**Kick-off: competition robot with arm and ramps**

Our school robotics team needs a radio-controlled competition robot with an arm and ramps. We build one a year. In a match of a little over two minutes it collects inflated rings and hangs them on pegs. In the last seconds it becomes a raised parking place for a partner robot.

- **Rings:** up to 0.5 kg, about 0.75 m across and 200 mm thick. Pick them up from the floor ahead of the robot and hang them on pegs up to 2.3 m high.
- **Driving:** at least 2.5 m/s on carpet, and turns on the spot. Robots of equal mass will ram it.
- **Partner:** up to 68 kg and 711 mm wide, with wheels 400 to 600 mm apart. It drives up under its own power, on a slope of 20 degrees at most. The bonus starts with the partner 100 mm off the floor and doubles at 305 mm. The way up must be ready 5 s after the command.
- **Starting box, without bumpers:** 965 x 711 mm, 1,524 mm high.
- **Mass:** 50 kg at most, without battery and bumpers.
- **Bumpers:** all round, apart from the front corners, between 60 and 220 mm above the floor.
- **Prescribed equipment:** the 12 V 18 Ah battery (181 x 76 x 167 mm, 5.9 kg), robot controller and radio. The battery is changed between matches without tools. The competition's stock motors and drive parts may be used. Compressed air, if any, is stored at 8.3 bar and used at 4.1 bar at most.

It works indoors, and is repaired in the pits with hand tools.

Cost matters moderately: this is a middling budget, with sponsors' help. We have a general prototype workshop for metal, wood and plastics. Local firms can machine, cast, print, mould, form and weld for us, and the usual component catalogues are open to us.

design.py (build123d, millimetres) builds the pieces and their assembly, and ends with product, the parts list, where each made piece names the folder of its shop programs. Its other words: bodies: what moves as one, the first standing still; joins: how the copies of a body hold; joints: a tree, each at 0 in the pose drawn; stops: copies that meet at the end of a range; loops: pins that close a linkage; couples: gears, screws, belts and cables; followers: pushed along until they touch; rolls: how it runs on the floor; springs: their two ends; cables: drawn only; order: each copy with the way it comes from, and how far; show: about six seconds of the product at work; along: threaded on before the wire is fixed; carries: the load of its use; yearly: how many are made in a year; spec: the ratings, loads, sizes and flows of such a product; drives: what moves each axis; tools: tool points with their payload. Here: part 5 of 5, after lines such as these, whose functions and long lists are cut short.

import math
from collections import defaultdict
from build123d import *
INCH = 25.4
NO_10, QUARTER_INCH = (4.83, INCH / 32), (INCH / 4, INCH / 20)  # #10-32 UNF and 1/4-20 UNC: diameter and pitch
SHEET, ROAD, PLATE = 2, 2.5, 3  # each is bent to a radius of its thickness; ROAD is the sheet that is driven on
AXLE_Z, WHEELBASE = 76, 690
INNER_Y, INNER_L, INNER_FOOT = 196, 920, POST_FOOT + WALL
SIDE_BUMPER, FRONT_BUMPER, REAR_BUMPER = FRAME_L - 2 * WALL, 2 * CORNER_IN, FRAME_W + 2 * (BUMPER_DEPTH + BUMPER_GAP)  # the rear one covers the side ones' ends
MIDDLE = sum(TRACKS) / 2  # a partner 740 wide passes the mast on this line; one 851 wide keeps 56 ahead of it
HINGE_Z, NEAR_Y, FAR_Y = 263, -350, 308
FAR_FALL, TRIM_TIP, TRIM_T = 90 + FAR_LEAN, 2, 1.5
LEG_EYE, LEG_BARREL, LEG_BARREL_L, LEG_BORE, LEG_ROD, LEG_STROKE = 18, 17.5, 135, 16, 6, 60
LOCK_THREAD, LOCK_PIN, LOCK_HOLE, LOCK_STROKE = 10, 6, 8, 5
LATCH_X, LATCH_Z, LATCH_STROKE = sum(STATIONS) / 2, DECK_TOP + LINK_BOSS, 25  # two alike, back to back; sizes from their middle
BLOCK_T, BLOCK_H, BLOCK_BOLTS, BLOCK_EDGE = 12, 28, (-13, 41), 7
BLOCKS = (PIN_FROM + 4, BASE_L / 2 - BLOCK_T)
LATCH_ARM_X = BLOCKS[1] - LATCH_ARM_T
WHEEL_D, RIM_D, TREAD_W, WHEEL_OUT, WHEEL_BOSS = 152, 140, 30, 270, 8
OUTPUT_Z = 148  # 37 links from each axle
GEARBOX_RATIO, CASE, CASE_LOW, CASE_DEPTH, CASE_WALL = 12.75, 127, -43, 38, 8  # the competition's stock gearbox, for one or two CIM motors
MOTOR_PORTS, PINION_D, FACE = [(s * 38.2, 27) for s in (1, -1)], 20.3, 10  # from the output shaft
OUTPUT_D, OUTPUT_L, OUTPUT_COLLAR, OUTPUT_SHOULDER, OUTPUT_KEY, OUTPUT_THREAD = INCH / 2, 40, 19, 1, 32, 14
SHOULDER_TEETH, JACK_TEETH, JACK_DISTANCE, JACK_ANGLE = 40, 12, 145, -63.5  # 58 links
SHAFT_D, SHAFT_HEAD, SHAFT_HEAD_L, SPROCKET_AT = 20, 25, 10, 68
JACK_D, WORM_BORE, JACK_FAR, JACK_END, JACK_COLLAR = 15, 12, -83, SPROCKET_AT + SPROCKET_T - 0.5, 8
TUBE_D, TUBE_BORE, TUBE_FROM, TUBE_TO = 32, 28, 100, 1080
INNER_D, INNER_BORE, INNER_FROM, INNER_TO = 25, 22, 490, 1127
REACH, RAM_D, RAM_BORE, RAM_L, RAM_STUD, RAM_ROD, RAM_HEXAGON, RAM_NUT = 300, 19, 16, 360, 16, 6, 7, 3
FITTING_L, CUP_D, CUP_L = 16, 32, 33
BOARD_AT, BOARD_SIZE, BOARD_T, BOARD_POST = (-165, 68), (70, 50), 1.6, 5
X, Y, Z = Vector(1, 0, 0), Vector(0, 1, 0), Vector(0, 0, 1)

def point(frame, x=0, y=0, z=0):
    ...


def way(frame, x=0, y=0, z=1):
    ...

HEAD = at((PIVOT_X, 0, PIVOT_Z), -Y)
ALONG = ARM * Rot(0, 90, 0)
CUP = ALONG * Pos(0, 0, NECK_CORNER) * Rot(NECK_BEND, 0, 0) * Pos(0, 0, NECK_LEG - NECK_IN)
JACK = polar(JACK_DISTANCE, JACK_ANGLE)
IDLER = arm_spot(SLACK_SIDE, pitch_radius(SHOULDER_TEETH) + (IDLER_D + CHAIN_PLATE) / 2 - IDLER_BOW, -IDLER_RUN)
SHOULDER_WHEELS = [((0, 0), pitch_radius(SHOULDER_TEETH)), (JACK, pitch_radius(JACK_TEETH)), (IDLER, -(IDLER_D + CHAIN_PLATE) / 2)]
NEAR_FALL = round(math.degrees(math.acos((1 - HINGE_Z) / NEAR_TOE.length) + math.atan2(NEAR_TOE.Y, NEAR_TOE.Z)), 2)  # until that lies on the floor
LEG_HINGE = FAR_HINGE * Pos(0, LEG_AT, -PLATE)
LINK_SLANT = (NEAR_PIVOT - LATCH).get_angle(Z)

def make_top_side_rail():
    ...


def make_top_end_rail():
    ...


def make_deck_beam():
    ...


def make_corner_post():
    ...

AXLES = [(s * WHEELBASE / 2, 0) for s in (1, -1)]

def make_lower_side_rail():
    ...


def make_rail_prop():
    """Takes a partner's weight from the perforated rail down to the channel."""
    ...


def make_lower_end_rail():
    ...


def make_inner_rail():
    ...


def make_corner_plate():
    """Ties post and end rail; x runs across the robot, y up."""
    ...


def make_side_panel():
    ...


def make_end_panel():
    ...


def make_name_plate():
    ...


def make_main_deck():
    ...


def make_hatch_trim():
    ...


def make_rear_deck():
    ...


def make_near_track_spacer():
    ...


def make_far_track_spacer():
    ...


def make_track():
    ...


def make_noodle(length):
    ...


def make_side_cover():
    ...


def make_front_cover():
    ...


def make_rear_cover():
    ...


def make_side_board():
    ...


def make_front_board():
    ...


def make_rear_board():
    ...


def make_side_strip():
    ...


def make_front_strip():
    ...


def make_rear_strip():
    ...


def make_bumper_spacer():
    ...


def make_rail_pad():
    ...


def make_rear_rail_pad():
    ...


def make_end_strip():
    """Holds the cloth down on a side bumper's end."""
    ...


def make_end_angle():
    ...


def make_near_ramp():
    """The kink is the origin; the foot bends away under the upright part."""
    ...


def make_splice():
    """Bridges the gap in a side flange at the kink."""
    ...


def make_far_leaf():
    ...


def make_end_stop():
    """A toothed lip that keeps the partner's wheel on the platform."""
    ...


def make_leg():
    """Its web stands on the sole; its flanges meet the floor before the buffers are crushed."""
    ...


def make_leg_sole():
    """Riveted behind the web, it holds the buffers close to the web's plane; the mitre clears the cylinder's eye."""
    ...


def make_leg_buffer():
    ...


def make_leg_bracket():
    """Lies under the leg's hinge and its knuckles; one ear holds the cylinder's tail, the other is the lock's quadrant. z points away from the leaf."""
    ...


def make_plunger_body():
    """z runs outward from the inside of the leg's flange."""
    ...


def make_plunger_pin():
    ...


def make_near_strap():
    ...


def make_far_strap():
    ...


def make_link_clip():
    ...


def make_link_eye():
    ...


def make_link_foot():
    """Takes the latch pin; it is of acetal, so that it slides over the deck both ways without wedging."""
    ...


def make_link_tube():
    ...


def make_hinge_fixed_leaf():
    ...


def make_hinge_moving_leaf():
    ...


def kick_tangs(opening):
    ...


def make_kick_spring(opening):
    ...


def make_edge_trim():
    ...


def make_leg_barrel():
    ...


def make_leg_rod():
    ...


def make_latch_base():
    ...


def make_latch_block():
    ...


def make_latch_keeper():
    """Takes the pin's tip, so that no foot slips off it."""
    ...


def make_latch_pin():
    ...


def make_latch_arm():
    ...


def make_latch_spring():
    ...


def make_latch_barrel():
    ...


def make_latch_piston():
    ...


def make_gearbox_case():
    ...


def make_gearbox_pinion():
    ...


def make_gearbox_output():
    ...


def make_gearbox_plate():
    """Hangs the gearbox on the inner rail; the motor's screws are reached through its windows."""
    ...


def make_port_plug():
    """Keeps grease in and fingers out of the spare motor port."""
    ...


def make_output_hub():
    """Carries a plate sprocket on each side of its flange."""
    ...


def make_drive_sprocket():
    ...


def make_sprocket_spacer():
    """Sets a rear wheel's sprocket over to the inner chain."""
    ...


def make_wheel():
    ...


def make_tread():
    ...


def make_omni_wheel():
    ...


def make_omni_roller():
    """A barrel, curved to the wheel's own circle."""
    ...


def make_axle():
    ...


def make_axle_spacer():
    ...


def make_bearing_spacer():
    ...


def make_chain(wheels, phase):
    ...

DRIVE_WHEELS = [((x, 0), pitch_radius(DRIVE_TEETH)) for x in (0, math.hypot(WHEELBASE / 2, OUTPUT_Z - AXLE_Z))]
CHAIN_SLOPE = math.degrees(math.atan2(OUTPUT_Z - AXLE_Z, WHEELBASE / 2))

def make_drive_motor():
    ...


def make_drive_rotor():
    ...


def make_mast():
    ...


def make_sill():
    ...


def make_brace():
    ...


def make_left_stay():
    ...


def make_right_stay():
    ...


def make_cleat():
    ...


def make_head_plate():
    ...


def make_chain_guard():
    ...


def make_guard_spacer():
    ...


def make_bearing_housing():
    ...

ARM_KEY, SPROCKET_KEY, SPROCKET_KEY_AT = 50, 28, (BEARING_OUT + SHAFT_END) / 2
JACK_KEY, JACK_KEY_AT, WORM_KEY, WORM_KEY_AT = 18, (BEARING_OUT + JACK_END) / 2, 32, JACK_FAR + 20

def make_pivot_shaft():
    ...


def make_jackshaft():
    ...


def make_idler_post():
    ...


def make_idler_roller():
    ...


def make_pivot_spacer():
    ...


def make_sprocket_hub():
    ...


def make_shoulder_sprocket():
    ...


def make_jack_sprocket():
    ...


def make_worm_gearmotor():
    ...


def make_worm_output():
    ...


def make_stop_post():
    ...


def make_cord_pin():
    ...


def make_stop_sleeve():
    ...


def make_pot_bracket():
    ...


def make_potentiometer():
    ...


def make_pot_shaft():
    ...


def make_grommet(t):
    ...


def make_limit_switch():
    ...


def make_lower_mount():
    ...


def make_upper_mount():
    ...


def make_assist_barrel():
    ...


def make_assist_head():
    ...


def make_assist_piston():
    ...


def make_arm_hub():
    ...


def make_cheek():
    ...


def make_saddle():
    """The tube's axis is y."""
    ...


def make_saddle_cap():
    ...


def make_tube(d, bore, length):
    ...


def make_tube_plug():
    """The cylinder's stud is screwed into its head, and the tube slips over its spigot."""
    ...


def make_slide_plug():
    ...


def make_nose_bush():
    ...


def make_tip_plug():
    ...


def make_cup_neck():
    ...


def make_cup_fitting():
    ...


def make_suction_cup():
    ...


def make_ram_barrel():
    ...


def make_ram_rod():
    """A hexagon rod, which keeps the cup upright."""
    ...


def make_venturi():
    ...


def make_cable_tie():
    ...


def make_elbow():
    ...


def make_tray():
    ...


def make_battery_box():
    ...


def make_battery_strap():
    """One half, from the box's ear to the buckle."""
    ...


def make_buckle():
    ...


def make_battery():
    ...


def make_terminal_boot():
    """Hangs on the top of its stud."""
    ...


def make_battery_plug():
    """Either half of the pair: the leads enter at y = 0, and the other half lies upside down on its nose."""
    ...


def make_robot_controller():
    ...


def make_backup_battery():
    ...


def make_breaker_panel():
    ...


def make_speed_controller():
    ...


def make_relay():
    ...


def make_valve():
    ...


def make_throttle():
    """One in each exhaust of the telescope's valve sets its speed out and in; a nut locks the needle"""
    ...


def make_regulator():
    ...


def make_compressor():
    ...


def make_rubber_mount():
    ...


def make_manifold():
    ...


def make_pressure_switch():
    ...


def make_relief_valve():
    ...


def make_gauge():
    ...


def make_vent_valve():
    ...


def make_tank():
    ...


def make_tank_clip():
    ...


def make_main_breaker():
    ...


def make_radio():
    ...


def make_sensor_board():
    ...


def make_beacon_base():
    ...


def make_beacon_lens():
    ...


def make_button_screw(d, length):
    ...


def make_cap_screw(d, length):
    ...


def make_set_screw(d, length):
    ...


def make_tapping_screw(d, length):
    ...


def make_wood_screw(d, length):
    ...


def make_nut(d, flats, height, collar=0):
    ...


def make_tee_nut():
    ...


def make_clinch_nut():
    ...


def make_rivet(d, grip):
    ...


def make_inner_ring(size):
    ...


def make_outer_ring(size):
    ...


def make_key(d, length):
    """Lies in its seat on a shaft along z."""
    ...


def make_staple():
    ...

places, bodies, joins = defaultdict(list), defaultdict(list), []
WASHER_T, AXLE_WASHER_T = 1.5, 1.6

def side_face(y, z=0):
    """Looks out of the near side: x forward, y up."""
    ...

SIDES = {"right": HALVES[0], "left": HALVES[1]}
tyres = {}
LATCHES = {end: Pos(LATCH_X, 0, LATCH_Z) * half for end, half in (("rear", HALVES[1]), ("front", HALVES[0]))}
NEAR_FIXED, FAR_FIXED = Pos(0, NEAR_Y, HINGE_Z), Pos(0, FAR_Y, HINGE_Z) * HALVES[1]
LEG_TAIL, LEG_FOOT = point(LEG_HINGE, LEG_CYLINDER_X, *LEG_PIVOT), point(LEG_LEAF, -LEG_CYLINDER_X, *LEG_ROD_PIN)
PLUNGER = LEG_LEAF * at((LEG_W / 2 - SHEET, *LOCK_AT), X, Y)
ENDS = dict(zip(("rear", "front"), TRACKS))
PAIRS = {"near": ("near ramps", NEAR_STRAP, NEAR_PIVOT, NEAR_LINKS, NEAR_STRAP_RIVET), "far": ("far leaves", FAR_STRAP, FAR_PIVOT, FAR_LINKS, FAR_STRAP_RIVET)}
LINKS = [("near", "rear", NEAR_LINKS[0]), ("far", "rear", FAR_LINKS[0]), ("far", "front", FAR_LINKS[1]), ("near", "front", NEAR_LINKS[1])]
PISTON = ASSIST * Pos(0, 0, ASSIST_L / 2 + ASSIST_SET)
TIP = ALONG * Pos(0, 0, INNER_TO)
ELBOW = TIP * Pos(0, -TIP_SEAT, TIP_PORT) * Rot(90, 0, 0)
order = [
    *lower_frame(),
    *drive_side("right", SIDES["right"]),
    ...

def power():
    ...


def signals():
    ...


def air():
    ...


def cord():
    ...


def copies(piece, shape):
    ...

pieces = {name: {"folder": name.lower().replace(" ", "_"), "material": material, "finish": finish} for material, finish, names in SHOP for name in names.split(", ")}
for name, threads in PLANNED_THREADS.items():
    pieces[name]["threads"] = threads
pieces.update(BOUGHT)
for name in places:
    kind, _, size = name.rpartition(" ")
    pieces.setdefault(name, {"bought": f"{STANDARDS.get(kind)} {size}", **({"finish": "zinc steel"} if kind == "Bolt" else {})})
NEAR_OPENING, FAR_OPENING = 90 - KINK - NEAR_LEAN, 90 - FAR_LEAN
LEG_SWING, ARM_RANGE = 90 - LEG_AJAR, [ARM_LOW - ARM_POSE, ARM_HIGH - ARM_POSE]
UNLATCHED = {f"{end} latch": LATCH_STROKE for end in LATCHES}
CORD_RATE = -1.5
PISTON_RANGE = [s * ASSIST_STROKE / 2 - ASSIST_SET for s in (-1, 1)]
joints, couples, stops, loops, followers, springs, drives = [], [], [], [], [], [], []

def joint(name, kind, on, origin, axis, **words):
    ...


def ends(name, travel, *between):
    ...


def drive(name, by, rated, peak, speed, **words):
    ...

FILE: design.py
for k, (side, half) in enumerate(SIDES.items()):
    box = half * side_face(INNER_Y, OUTPUT_Z)
    for shaft, spot in (("output", (0, 0)), ("rotor", MOTOR_PORTS[0])):
        joint(f"{side} {shaft}", "hinge", "frame", point(box, *spot), Y)
    for end, (x, _) in zip(("front", "rear"), AXLES):
        joint(f"{side} {end} wheel", "hinge", "frame", Vector(x, 0, 0) + point(half, 0, -WHEEL_OUT, AXLE_Z), Y)
    outer, inner, front, rear = (f"Drive sprocket-{4 * k + n}" for n in range(1, 5))
    couples += [
        {"follows": f"{side} output", "drive": f"{side} front wheel", "between": [outer, front], "belt": f"Drive chain-{2 * k + 1}"},
        {"follows": f"{side} rear wheel", "drive": f"{side} output", "between": [rear, inner], "belt": f"Drive chain-{2 * k + 2}"},
        {"follows": f"{side} rotor", "drive": f"{side} output", "ratio": GEARBOX_RATIO, "between": [f"Gearbox pinion-{k + 1}", f"Gearbox output-{k + 1}"], "unit": True},
    ]
    drive(f"{side} front wheel", [f"Drive motor-{k + 1}", f"Drive rotor-{k + 1}"], 5, 27, 2510)  # 0.45 and 2.45 N m through 12.75 to 1, at 88%

joint("arm", "hinge", "frame", HEAD.position, -Y, range=ARM_RANGE)
joint("jackshaft", "hinge", "frame", point(HEAD, *JACK), -Y)
joint("idler", "hinge", "frame", point(HEAD, *IDLER), -Y)
joint("assist piston", "slide", "frame", PISTON.position, Z, range=PISTON_RANGE)
joint("telescope", "slide", "arm", TIP.position, way(ALONG), range=[0, REACH])
joint("near ramps", "hinge", "frame", (MIDDLE, NEAR_Y, HINGE_Z), X, range=[0, NEAR_FALL], after=UNLATCHED, holds_by=["Link foot-1", "Latch pin-1"])
joint("far leaves", "hinge", "frame", (MIDDLE, FAR_Y, HINGE_Z), -X, range=[0, FAR_FALL], after={**UNLATCHED, "rear leg": LEG_SWING, "front leg": LEG_SWING}, holds_by=["Link foot-2", "Latch pin-1"])
couples += [
    {"follows": "jackshaft", "drive": "arm", "between": ["Jack sprocket-1", "Shoulder sprocket-1"], "belt": "Shoulder chain-1"},
    {"follows": "assist piston", "drive": "arm", "ratio": CORD_RATE, "cable": True},
]
ends("assist piston", PISTON_RANGE, "Assist piston-1", "Assist barrel-1")
ends("near ramps", [0], "Link foot-1", "Cap screw M6x12-1")
ends("far leaves", [0], "Link foot-2", "Cap screw M6x12-3")
ends("telescope", (0, REACH), "Ram rod-1", "Ram barrel-1")
drive("arm", ["Worm gearmotor-1", "Worm output-1"], 32, 110, 86, brake=True)  # 10 and 34 N m through 40 to 12, which pulls the chain with 1.85 kN at most; for a brake, the worm locks itself
drive("telescope", ["Ram barrel-1", "Ram rod-1"], 65, 65, 300)  # drawing in at 4.1 bar; 82 N going out; the throttles set the speed

for k, (end, middle) in enumerate(LATCHES.items(), 1):
    joint(f"{end} latch", "slide", "frame", point(middle, LATCH_ARM_X), way(middle, -1, 0, 0), range=[0, LATCH_STROKE])
    ends(f"{end} latch", (0, LATCH_STROKE), f"Latch piston-{k}", f"Latch barrel-{k}")
    drive(f"{end} latch", [f"Latch barrel-{k}", f"Latch piston-{k}"], 35, 35, 100)  # against a spring of 10 to 20 N
    springs.append({"copy": f"Latch spring-{k}", "from": ["frame", list(point(middle, BLOCKS[0] + BLOCK_T))], "to": [f"{end} latch", list(point(middle, LATCH_ARM_X))]})

for k, (pair, end, x) in enumerate(LINKS, 1):
    body, _, pivot, _, _ = PAIRS[pair]
    joint(f"{pair} {end} link", "hinge", body, pivot + X * x, X if pair == "near" else -X, range=[-LINK_SLANT - 12, 3])
    followers.append({"joint": f"{pair} {end} link", "between": [f"Link foot-{k}", "Main deck-1"], "toward": -1})

for k, (end, x) in enumerate(ENDS.items(), 1):
    lane = X * x
    joint(f"{end} leg", "hinge", "far leaves", lane + LEG_HINGE.position, X, range=[0, LEG_SWING])
    joint(f"{end} leg barrel", "hinge", "far leaves", lane + LEG_TAIL, X, range=[-10, 100])
    joint(f"{end} leg rod", "slide", f"{end} leg barrel", lane + LEG_FOOT, LEG_TAIL - LEG_FOOT, range=[0, LEG_STROKE])
    joint(f"{end} leg lock", "slide", f"{end} leg", lane + PLUNGER.position, way(PLUNGER), range=[0, LOCK_STROKE])
    ends(f"{end} leg lock", (0, LOCK_STROKE), f"Plunger pin-{k}", f"Plunger body-{k}")
    followers.append({"joint": f"{end} leg lock", "between": [f"Plunger pin-{k}", f"Leg bracket-{k}"], "toward": 1})
    loops.append({"between": [f"{end} leg rod", f"{end} leg"], "at": list(lane + LEG_FOOT), "axis": list(X)})
    ends(f"{end} leg rod", (0, LEG_STROKE), f"Leg rod-{k}", f"Leg barrel-{k}")
    drive(f"{end} leg", [f"Leg barrel-{k}", f"Leg rod-{k}"], 1.5, 1.5, 90)  # 51 N on a lever of 30
    for pair, fixed, opening in (("near", NEAR_FIXED, NEAR_OPENING), ("far", FAR_FIXED, FAR_OPENING)):
        held, moving = (list(lane + point(fixed, x, *spot)) for x, spot in kick_tangs(opening))
        springs.append({"copy": f"{pair.title()} kick spring-{k}", "from": ["frame", held], "to": [PAIRS[pair][0], moving]})


if __name__ == "__main__":
    assembly = Compound(children=[
        *copies("Inner rail", make_inner_rail()),  # Inner rail
        *copies("Lower end rail", make_lower_end_rail()),  # Lower end rail
        *copies("Bolt M5x16", make_button_screw(5, 16)),  # Bolt M5x16
        *copies("Lock nut M5", make_nut(5, 8, 4.7, 1.5)),  # Lock nut M5
        *copies("Gearbox case", make_gearbox_case()),  # Gearbox case
        *copies("Port plug", make_port_plug()),  # Port plug
        *copies("Drive motor", make_drive_motor()),  # Drive motor
        *copies("Drive rotor", make_drive_rotor()),  # Drive rotor
        *copies("Key 2x8", make_key(8, 8)),  # Key 2x8
        *copies("Gearbox pinion", make_gearbox_pinion()),  # Gearbox pinion
        *copies("Motor screw", make_cap_screw(NO_10[0], 1.75 * INCH)),  # Motor screw
        *copies("Gearbox output", make_gearbox_output()),  # Gearbox output
        *copies("Gearbox plate", make_gearbox_plate()),  # Gearbox plate
        *copies("Bolt M5x50", make_button_screw(5, 50)),  # Bolt M5x50
        *copies("Bolt M5x20", make_button_screw(5, 20)),  # Bolt M5x20
        *copies("Output key", make_key(OUTPUT_D, OUTPUT_KEY)),  # Output key
        *copies("End washer M6", make_tube(24, 6.4, WASHER_T)),  # End washer M6
        *copies("Hub screw", make_button_screw(QUARTER_INCH[0], INCH / 2)),  # Hub screw
        *copies("Output hub", make_output_hub()),  # Output hub
        *copies("Drive sprocket", make_drive_sprocket()),  # Drive sprocket
        *copies("Bolt M5x12", make_button_screw(5, 12)),  # Bolt M5x12
        *copies("End washer M4", make_tube(16, 4.3, WASHER_T)),  # End washer M4
        *copies("Bolt M4x10", make_button_screw(4, 10)),  # Bolt M4x10
        *copies("Wheel", make_wheel()),  # Wheel
        *copies("Tread", make_tread()),  # Tread
        *copies("Omni wheel", make_omni_wheel()),  # Omni wheel
        *copies("Omni roller", make_omni_roller()),  # Omni roller
        *copies("Inner ring 6001", make_inner_ring("6001")),  # Inner ring 6001
        *copies("Outer ring 6001", make_outer_ring("6001")),  # Outer ring 6001
        *copies("Axle", make_axle()),  # Axle
        *copies("Bearing spacer", make_bearing_spacer()),  # Bearing spacer
        *copies("Axle spacer", make_axle_spacer()),  # Axle spacer
        *copies("Washer M8", make_tube(16, 8.4, AXLE_WASHER_T)),  # Washer M8
        *copies("Bolt M8x20", make_button_screw(8, 20)),  # Bolt M8x20
        *copies("Drive chain", make_chain(DRIVE_WHEELS, CHAIN_SLOPE)),  # Drive chain
        *copies("Sprocket spacer", make_sprocket_spacer()),  # Sprocket spacer
        *copies("Bolt M5x30", make_button_screw(5, 30)),  # Bolt M5x30
        *copies("Lower side rail", make_lower_side_rail()),  # Lower side rail
        *copies("Corner post", make_corner_post()),  # Corner post
        *copies("Corner plate", make_corner_plate()),  # Corner plate
        *copies("Sill", make_sill()),  # Sill
        *copies("Mast", make_mast()),  # Mast
        *copies("Brace", make_brace()),  # Brace
        *copies("Left stay", make_left_stay()),  # Left stay
        *copies("Right stay", make_right_stay()),  # Right stay
        *copies("Cleat", make_cleat()),  # Cleat
        *copies("Tray", make_tray()),  # Tray
        *copies("Robot controller", make_robot_controller()),  # Robot controller
        *copies("Backup battery", make_backup_battery()),  # Backup battery
        *copies("Breaker panel", make_breaker_panel()),  # Breaker panel
        *copies("Speed controller", make_speed_controller()),  # Speed controller
        *copies("Relay", make_relay()),  # Relay
        *copies("Valve", make_valve()),  # Valve
        *copies("Throttle", make_throttle()),  # Throttle
        *copies("Regulator", make_regulator()),  # Regulator
        *copies("Compressor", make_compressor()),  # Compressor
        *copies("Rubber mount", make_rubber_mount()),  # Rubber mount
        *copies("Terminal boot", make_terminal_boot()),  # Terminal boot
        *copies("Manifold", make_manifold()),  # Manifold
        *copies("Tank clip", make_tank_clip()),  # Tank clip
        *copies("Screw 3.5x13", make_tapping_screw(3.5, 13)),  # Screw 3.5x13
        *copies("Tank", make_tank()),  # Tank
        *copies("Pressure switch", make_pressure_switch()),  # Pressure switch
        *copies("Relief valve", make_relief_valve()),  # Relief valve
        *copies("Gauge", make_gauge()),  # Gauge
        *copies("Vent valve", make_vent_valve()),  # Vent valve
        *copies("Board post", make_tube(7, 3.2, BOARD_POST)),  # Board post
        *copies("Sensor board", make_sensor_board()),  # Sensor board
        *copies("Screw 2.9x16", make_tapping_screw(2.9, 16)),  # Screw 2.9x16
        *copies("Battery box", make_battery_box()),  # Battery box
        *copies("Bolt M5x25", make_button_screw(5, 25)),  # Bolt M5x25
        *copies("Battery", make_battery()),  # Battery
        *copies("Battery strap", make_battery_strap()),  # Battery strap
        *copies("Buckle", make_buckle()),  # Buckle
        *copies("End washer M5", make_tube(20, 5.3, WASHER_T)),  # End washer M5
        *copies("Rail prop", make_rail_prop()),  # Rail prop
        *copies("Deck beam", make_deck_beam()),  # Deck beam
        *copies("Top end rail", make_top_end_rail()),  # Top end rail
        *copies("End panel", make_end_panel()),  # End panel
        *copies("Rivet 4x5", make_rivet(4, 5)),  # Rivet 4x5
        *copies("Top side rail", make_top_side_rail()),  # Top side rail
        *copies("Side panel", make_side_panel()),  # Side panel
        *copies("Name plate", make_name_plate()),  # Name plate
        *copies("Rivet 4x7", make_rivet(4, 7)),  # Rivet 4x7
        *copies("Side board", make_side_board()),  # Side board
        *copies("Side noodle", make_noodle(SIDE_BUMPER)),  # Side noodle
        *copies("Side cover", make_side_cover()),  # Side cover
        *copies("Staple", make_staple()),  # Staple
        *copies("Side strip", make_side_strip()),  # Side strip
        *copies("End strip", make_end_strip()),  # End strip
        *copies("Tee nut", make_tee_nut()),  # Tee nut
        *copies("Rail pad", make_rail_pad()),  # Rail pad
        *copies("Bolt M6x30", make_button_screw(6, 30)),  # Bolt M6x30
        *copies("Wood screw 3x20", make_wood_screw(3, 20)),  # Wood screw 3x20
        *copies("Front board", make_front_board()),  # Front board
        *copies("Front noodle", make_noodle(FRONT_BUMPER)),  # Front noodle
        *copies("Front cover", make_front_cover()),  # Front cover
        *copies("Front strip", make_front_strip()),  # Front strip
        *copies("End angle", make_end_angle()),  # End angle
        *copies("Screw 2.9x25", make_tapping_screw(2.9, 25)),  # Screw 2.9x25
        *copies("Bumper spacer", make_bumper_spacer()),  # Bumper spacer
        *copies("Rear board", make_rear_board()),  # Rear board
        *copies("Rear noodle", make_noodle(REAR_BUMPER)),  # Rear noodle
        *copies("Rear cover", make_rear_cover()),  # Rear cover
        *copies("Rear strip", make_rear_strip()),  # Rear strip
        *copies("Rear rail pad", make_rear_rail_pad()),  # Rear rail pad
        *copies("Rear deck", make_rear_deck()),  # Rear deck
        *copies("Hatch trim", make_hatch_trim()),  # Hatch trim
        *copies("Deck grommet", make_grommet(SHEET)),  # Deck grommet
        *copies("Main breaker", make_main_breaker()),  # Main breaker
        *copies("Frame plug", make_battery_plug()),  # Frame plug
        *copies("Battery plug", make_battery_plug()),  # Battery plug
        *copies("Bolt M3x25", make_button_screw(3, 25)),  # Bolt M3x25
        *copies("Beacon base", make_beacon_base()),  # Beacon base
        *copies("Beacon lens", make_beacon_lens()),  # Beacon lens
        *copies("Thin nut M20x1.5", make_nut(20, 30, 10)),  # Thin nut M20x1.5
        *copies("Main deck", make_main_deck()),  # Main deck
        *copies("Latch base", make_latch_base()),  # Latch base
        *copies("Latch block", make_latch_block()),  # Latch block
        *copies("Latch barrel", make_latch_barrel()),  # Latch barrel
        *copies("Latch piston", make_latch_piston()),  # Latch piston
        *copies("Thin nut M12x1", make_nut(12, 18, 6)),  # Thin nut M12x1
        *copies("Latch pin", make_latch_pin()),  # Latch pin
        *copies("Latch spring", make_latch_spring()),  # Latch spring
        *copies("Latch arm", make_latch_arm()),  # Latch arm
        *copies("Set screw M4x6", make_set_screw(4, 6)),  # Set screw M4x6
        *copies("Cap screw M6x12", make_cap_screw(6, 12)),  # Cap screw M6x12
        *copies("Bolt M4x40", make_button_screw(4, 40)),  # Bolt M4x40
        *copies("Lock nut M4", make_nut(4, 7, 3.2, 1.8)),  # Lock nut M4
        *copies("Head plate", make_head_plate()),  # Head plate
        *copies("Clinch nut M4", make_clinch_nut()),  # Clinch nut M4
        *copies("Worm gearmotor", make_worm_gearmotor()),  # Worm gearmotor
        *copies("Worm output", make_worm_output()),  # Worm output
        *copies("Bolt M4x12", make_button_screw(4, 12)),  # Bolt M4x12
        *copies("Grommet", make_grommet(PLATE)),  # Grommet
        *copies("Idler post", make_idler_post()),  # Idler post
        *copies("Idler roller", make_idler_roller()),  # Idler roller
        *copies("Bolt M6x12", make_button_screw(6, 12)),  # Bolt M6x12
        *copies("Radio", make_radio()),  # Radio
        *copies("Bolt M3x12", make_button_screw(3, 12)),  # Bolt M3x12
        *copies("Lock nut M3", make_nut(3, 5.5, 2.4, 1.6)),  # Lock nut M3
        *copies("Limit switch", make_limit_switch()),  # Limit switch
        *copies("Thin nut M8x1", make_nut(8, 13, 4)),  # Thin nut M8x1
        *copies("Rivet 5x5", make_rivet(5, 5)),  # Rivet 5x5
        *copies("Stop post", make_stop_post()),  # Stop post
        *copies("Stop sleeve", make_stop_sleeve()),  # Stop sleeve
        *copies("Assist barrel", make_assist_barrel()),  # Assist barrel
        *copies("Assist head", make_assist_head()),  # Assist head
        *copies("Assist piston", make_assist_piston()),  # Assist piston
        *copies("Upper mount", make_upper_mount()),  # Upper mount
        *copies("Lower mount", make_lower_mount()),  # Lower mount
        *copies("Screw 4.2x16", make_tapping_screw(4.2, 16)),  # Screw 4.2x16
        *copies("Arm hub", make_arm_hub()),  # Arm hub
        *copies("Cheek", make_cheek()),  # Cheek
        *copies("Saddle", make_saddle()),  # Saddle
        *copies("Cord pin", make_cord_pin()),  # Cord pin
        *copies("Tube plug", make_tube_plug()),  # Tube plug
        *copies("Ram barrel", make_ram_barrel()),  # Ram barrel
        *copies("Ram rod", make_ram_rod()),  # Ram rod
        *copies("Thin nut M6", make_nut(6, 10, RAM_NUT)),  # Thin nut M6
        *copies("Slide plug", make_slide_plug()),  # Slide plug
        *copies("Inner tube", make_tube(INNER_D, INNER_BORE, INNER_TO - INNER_FROM)),  # Inner tube
        *copies("Outer tube", make_tube(TUBE_D, TUBE_BORE, TUBE_TO - TUBE_FROM)),  # Outer tube
        *copies("Nose bush", make_nose_bush()),  # Nose bush
        *copies("Tip plug", make_tip_plug()),  # Tip plug
        *copies("Elbow", make_elbow()),  # Elbow
        *copies("Cup neck", make_cup_neck()),  # Cup neck
        *copies("Thin nut M10x1", make_nut(10, 16, 5)),  # Thin nut M10x1
        *copies("Cup fitting", make_cup_fitting()),  # Cup fitting
        *copies("Suction cup", make_suction_cup()),  # Suction cup
        *copies("Venturi", make_venturi()),  # Venturi
        *copies("Cable tie", make_cable_tie()),  # Cable tie
        *copies("Saddle cap", make_saddle_cap()),  # Saddle cap
        *copies("Cap screw M4x30", make_cap_screw(4, 30)),  # Cap screw M4x30
        *copies("Inner ring 6904", make_inner_ring("6904")),  # Inner ring 6904
        *copies("Outer ring 6904", make_outer_ring("6904")),  # Outer ring 6904
        *copies("Pivot shaft", make_pivot_shaft()),  # Pivot shaft
        *copies("Pivot spacer", make_pivot_spacer()),  # Pivot spacer
        *copies("Key 6x50", make_key(SHAFT_D, ARM_KEY)),  # Key 6x50
        *copies("Bearing housing", make_bearing_housing()),  # Bearing housing
        *copies("Jackshaft", make_jackshaft()),  # Jackshaft
        *copies("Key 4x32", make_key(WORM_BORE, WORM_KEY)),  # Key 4x32
        *copies("Key 5x18", make_key(JACK_D, JACK_KEY)),  # Key 5x18
        *copies("Jack sprocket", make_jack_sprocket()),  # Jack sprocket
        *copies("Key 6x28", make_key(SHAFT_D, SPROCKET_KEY)),  # Key 6x28
        *copies("Sprocket hub", make_sprocket_hub()),  # Sprocket hub
        *copies("Shoulder sprocket", make_shoulder_sprocket()),  # Shoulder sprocket
        *copies("Black bolt M5x12", make_button_screw(5, 12)),  # Black bolt M5x12
        *copies("Shoulder chain", make_chain(SHOULDER_WHEELS, JACK_ANGLE)),  # Shoulder chain
        *copies("Guard spacer", make_guard_spacer()),  # Guard spacer
        *copies("Chain guard", make_chain_guard()),  # Chain guard
        *copies("Cap screw M4x55", make_cap_screw(4, 55)),  # Cap screw M4x55
        *copies("Pot bracket", make_pot_bracket()),  # Pot bracket
        *copies("Potentiometer", make_potentiometer()),  # Potentiometer
        *copies("Pot shaft", make_pot_shaft()),  # Pot shaft
        *copies("Thin nut M10x0.75", make_nut(10, 16, 5)),  # Thin nut M10x0.75
        *copies("Bolt M4x8", make_button_screw(4, 8)),  # Bolt M4x8
        *copies("Set screw M3x6", make_set_screw(3, 6)),  # Set screw M3x6
        *copies("Link tube", make_link_tube()),  # Link tube
        *copies("Link foot", make_link_foot()),  # Link foot
        *copies("Link eye", make_link_eye()),  # Link eye
        *copies("Rivet 2.5x14", make_rivet(2.5, 14)),  # Rivet 2.5x14
        *copies("Latch keeper", make_latch_keeper()),  # Latch keeper
        *copies("Near track spacer", make_near_track_spacer()),  # Near track spacer
        *copies("Far track spacer", make_far_track_spacer()),  # Far track spacer
        *copies("Track", make_track()),  # Track
        *copies("Bolt M5x35", make_button_screw(5, 35)),  # Bolt M5x35
        *copies("Hinge fixed leaf", make_hinge_fixed_leaf()),  # Hinge fixed leaf
        *copies("Hinge moving leaf", make_hinge_moving_leaf()),  # Hinge moving leaf
        *copies("Near kick spring", make_kick_spring(NEAR_OPENING)),  # Near kick spring
        *copies("Far kick spring", make_kick_spring(FAR_OPENING)),  # Far kick spring
        *copies("Near ramp", make_near_ramp()),  # Near ramp
        *copies("Splice", make_splice()),  # Splice
        *copies("Rivet 5x4.5", make_rivet(5, 4.5)),  # Rivet 5x4.5
        *copies("Edge trim", make_edge_trim()),  # Edge trim
        *copies("Far leaf", make_far_leaf()),  # Far leaf
        *copies("End stop", make_end_stop()),  # End stop
        *copies("Leg bracket", make_leg_bracket()),  # Leg bracket
        *copies("Rivet 4x5.5", make_rivet(4, 5.5)),  # Rivet 4x5.5
        *copies("Leg hinge fixed leaf", make_hinge_fixed_leaf()),  # Leg hinge fixed leaf
        *copies("Leg hinge moving leaf", make_hinge_moving_leaf()),  # Leg hinge moving leaf
        *copies("Leg", make_leg()),  # Leg
        *copies("Leg sole", make_leg_sole()),  # Leg sole
        *copies("Leg buffer", make_leg_buffer()),  # Leg buffer
        *copies("Plunger body", make_plunger_body()),  # Plunger body
        *copies("Plunger pin", make_plunger_pin()),  # Plunger pin
        *copies("Leg barrel", make_leg_barrel()),  # Leg barrel
        *copies("Leg rod", make_leg_rod()),  # Leg rod
        *copies("Near strap", make_near_strap()),  # Near strap
        *copies("Link clip", make_link_clip()),  # Link clip
        *copies("Rivet 4x9", make_rivet(4, 9)),  # Rivet 4x9
        *copies("Rivet 4x8.5", make_rivet(4, 8.5)),  # Rivet 4x8.5

        *copies("Bolt M6x25", make_button_screw(6, 25)),  # Bolt M6x25
        *copies("Lock nut M6", make_nut(6, 10, 5.2, 1.8)),  # Lock nut M6
        *copies("Far strap", make_far_strap()),  # Far strap
    ])

product = {
    "name": "FRC competition robot with arm and ramps",
    "yearly": 1,
    "pieces": pieces,
    "bodies": bodies,
    "joins": joins,
    "joints": joints,
    "stops": stops,
    "loops": loops,
    "couples": couples,
    "followers": followers,
    "springs": springs,
    "drives": drives,
    "rolls": {"along": [1, 0, 0], "wheels": [[body, *tyre] for body, tyre in tyres.items()]},
    "tools": [{"on": "Suction cup-1", "at": list(point(CUP, z=FITTING_L + CUP_L)), "payload_kg": 0.5}],
    "carries": [{"on": ["Track-1", "Track-2"], "newtons": 667}],
    "cables": [*power(), *signals(), *air(), cord()],
    "order": order,
    "show": [
        {"move": {"roll": 400, "arm": -40, "near ramps": 0, "far leaves": 0}, "seconds": 1.2},
        {"move": {"arm": 45}, "seconds": 1.4},
        {"move": {"telescope": REACH}, "seconds": 0.8},
        {"move": {**UNLATCHED, "rear leg": LEG_SWING, "front leg": LEG_SWING, "far leaves": 0, "telescope": 0}, "seconds": 0.9},
        {"move": {"near ramps": NEAR_FALL, "far leaves": FAR_FALL}, "seconds": 1.7},
    ],
    "spec": {
        "grams": 60800,  # an estimate, with battery and bumpers
        "volts": 12,
        "flows": [{"of": "air", "bar": 0.5, "in": list(point(CUP, z=FITTING_L + 12)), "out": list(point(ELBOW, 0, -9, 6)), "bore": 2}],  # a vacuum
    },
}
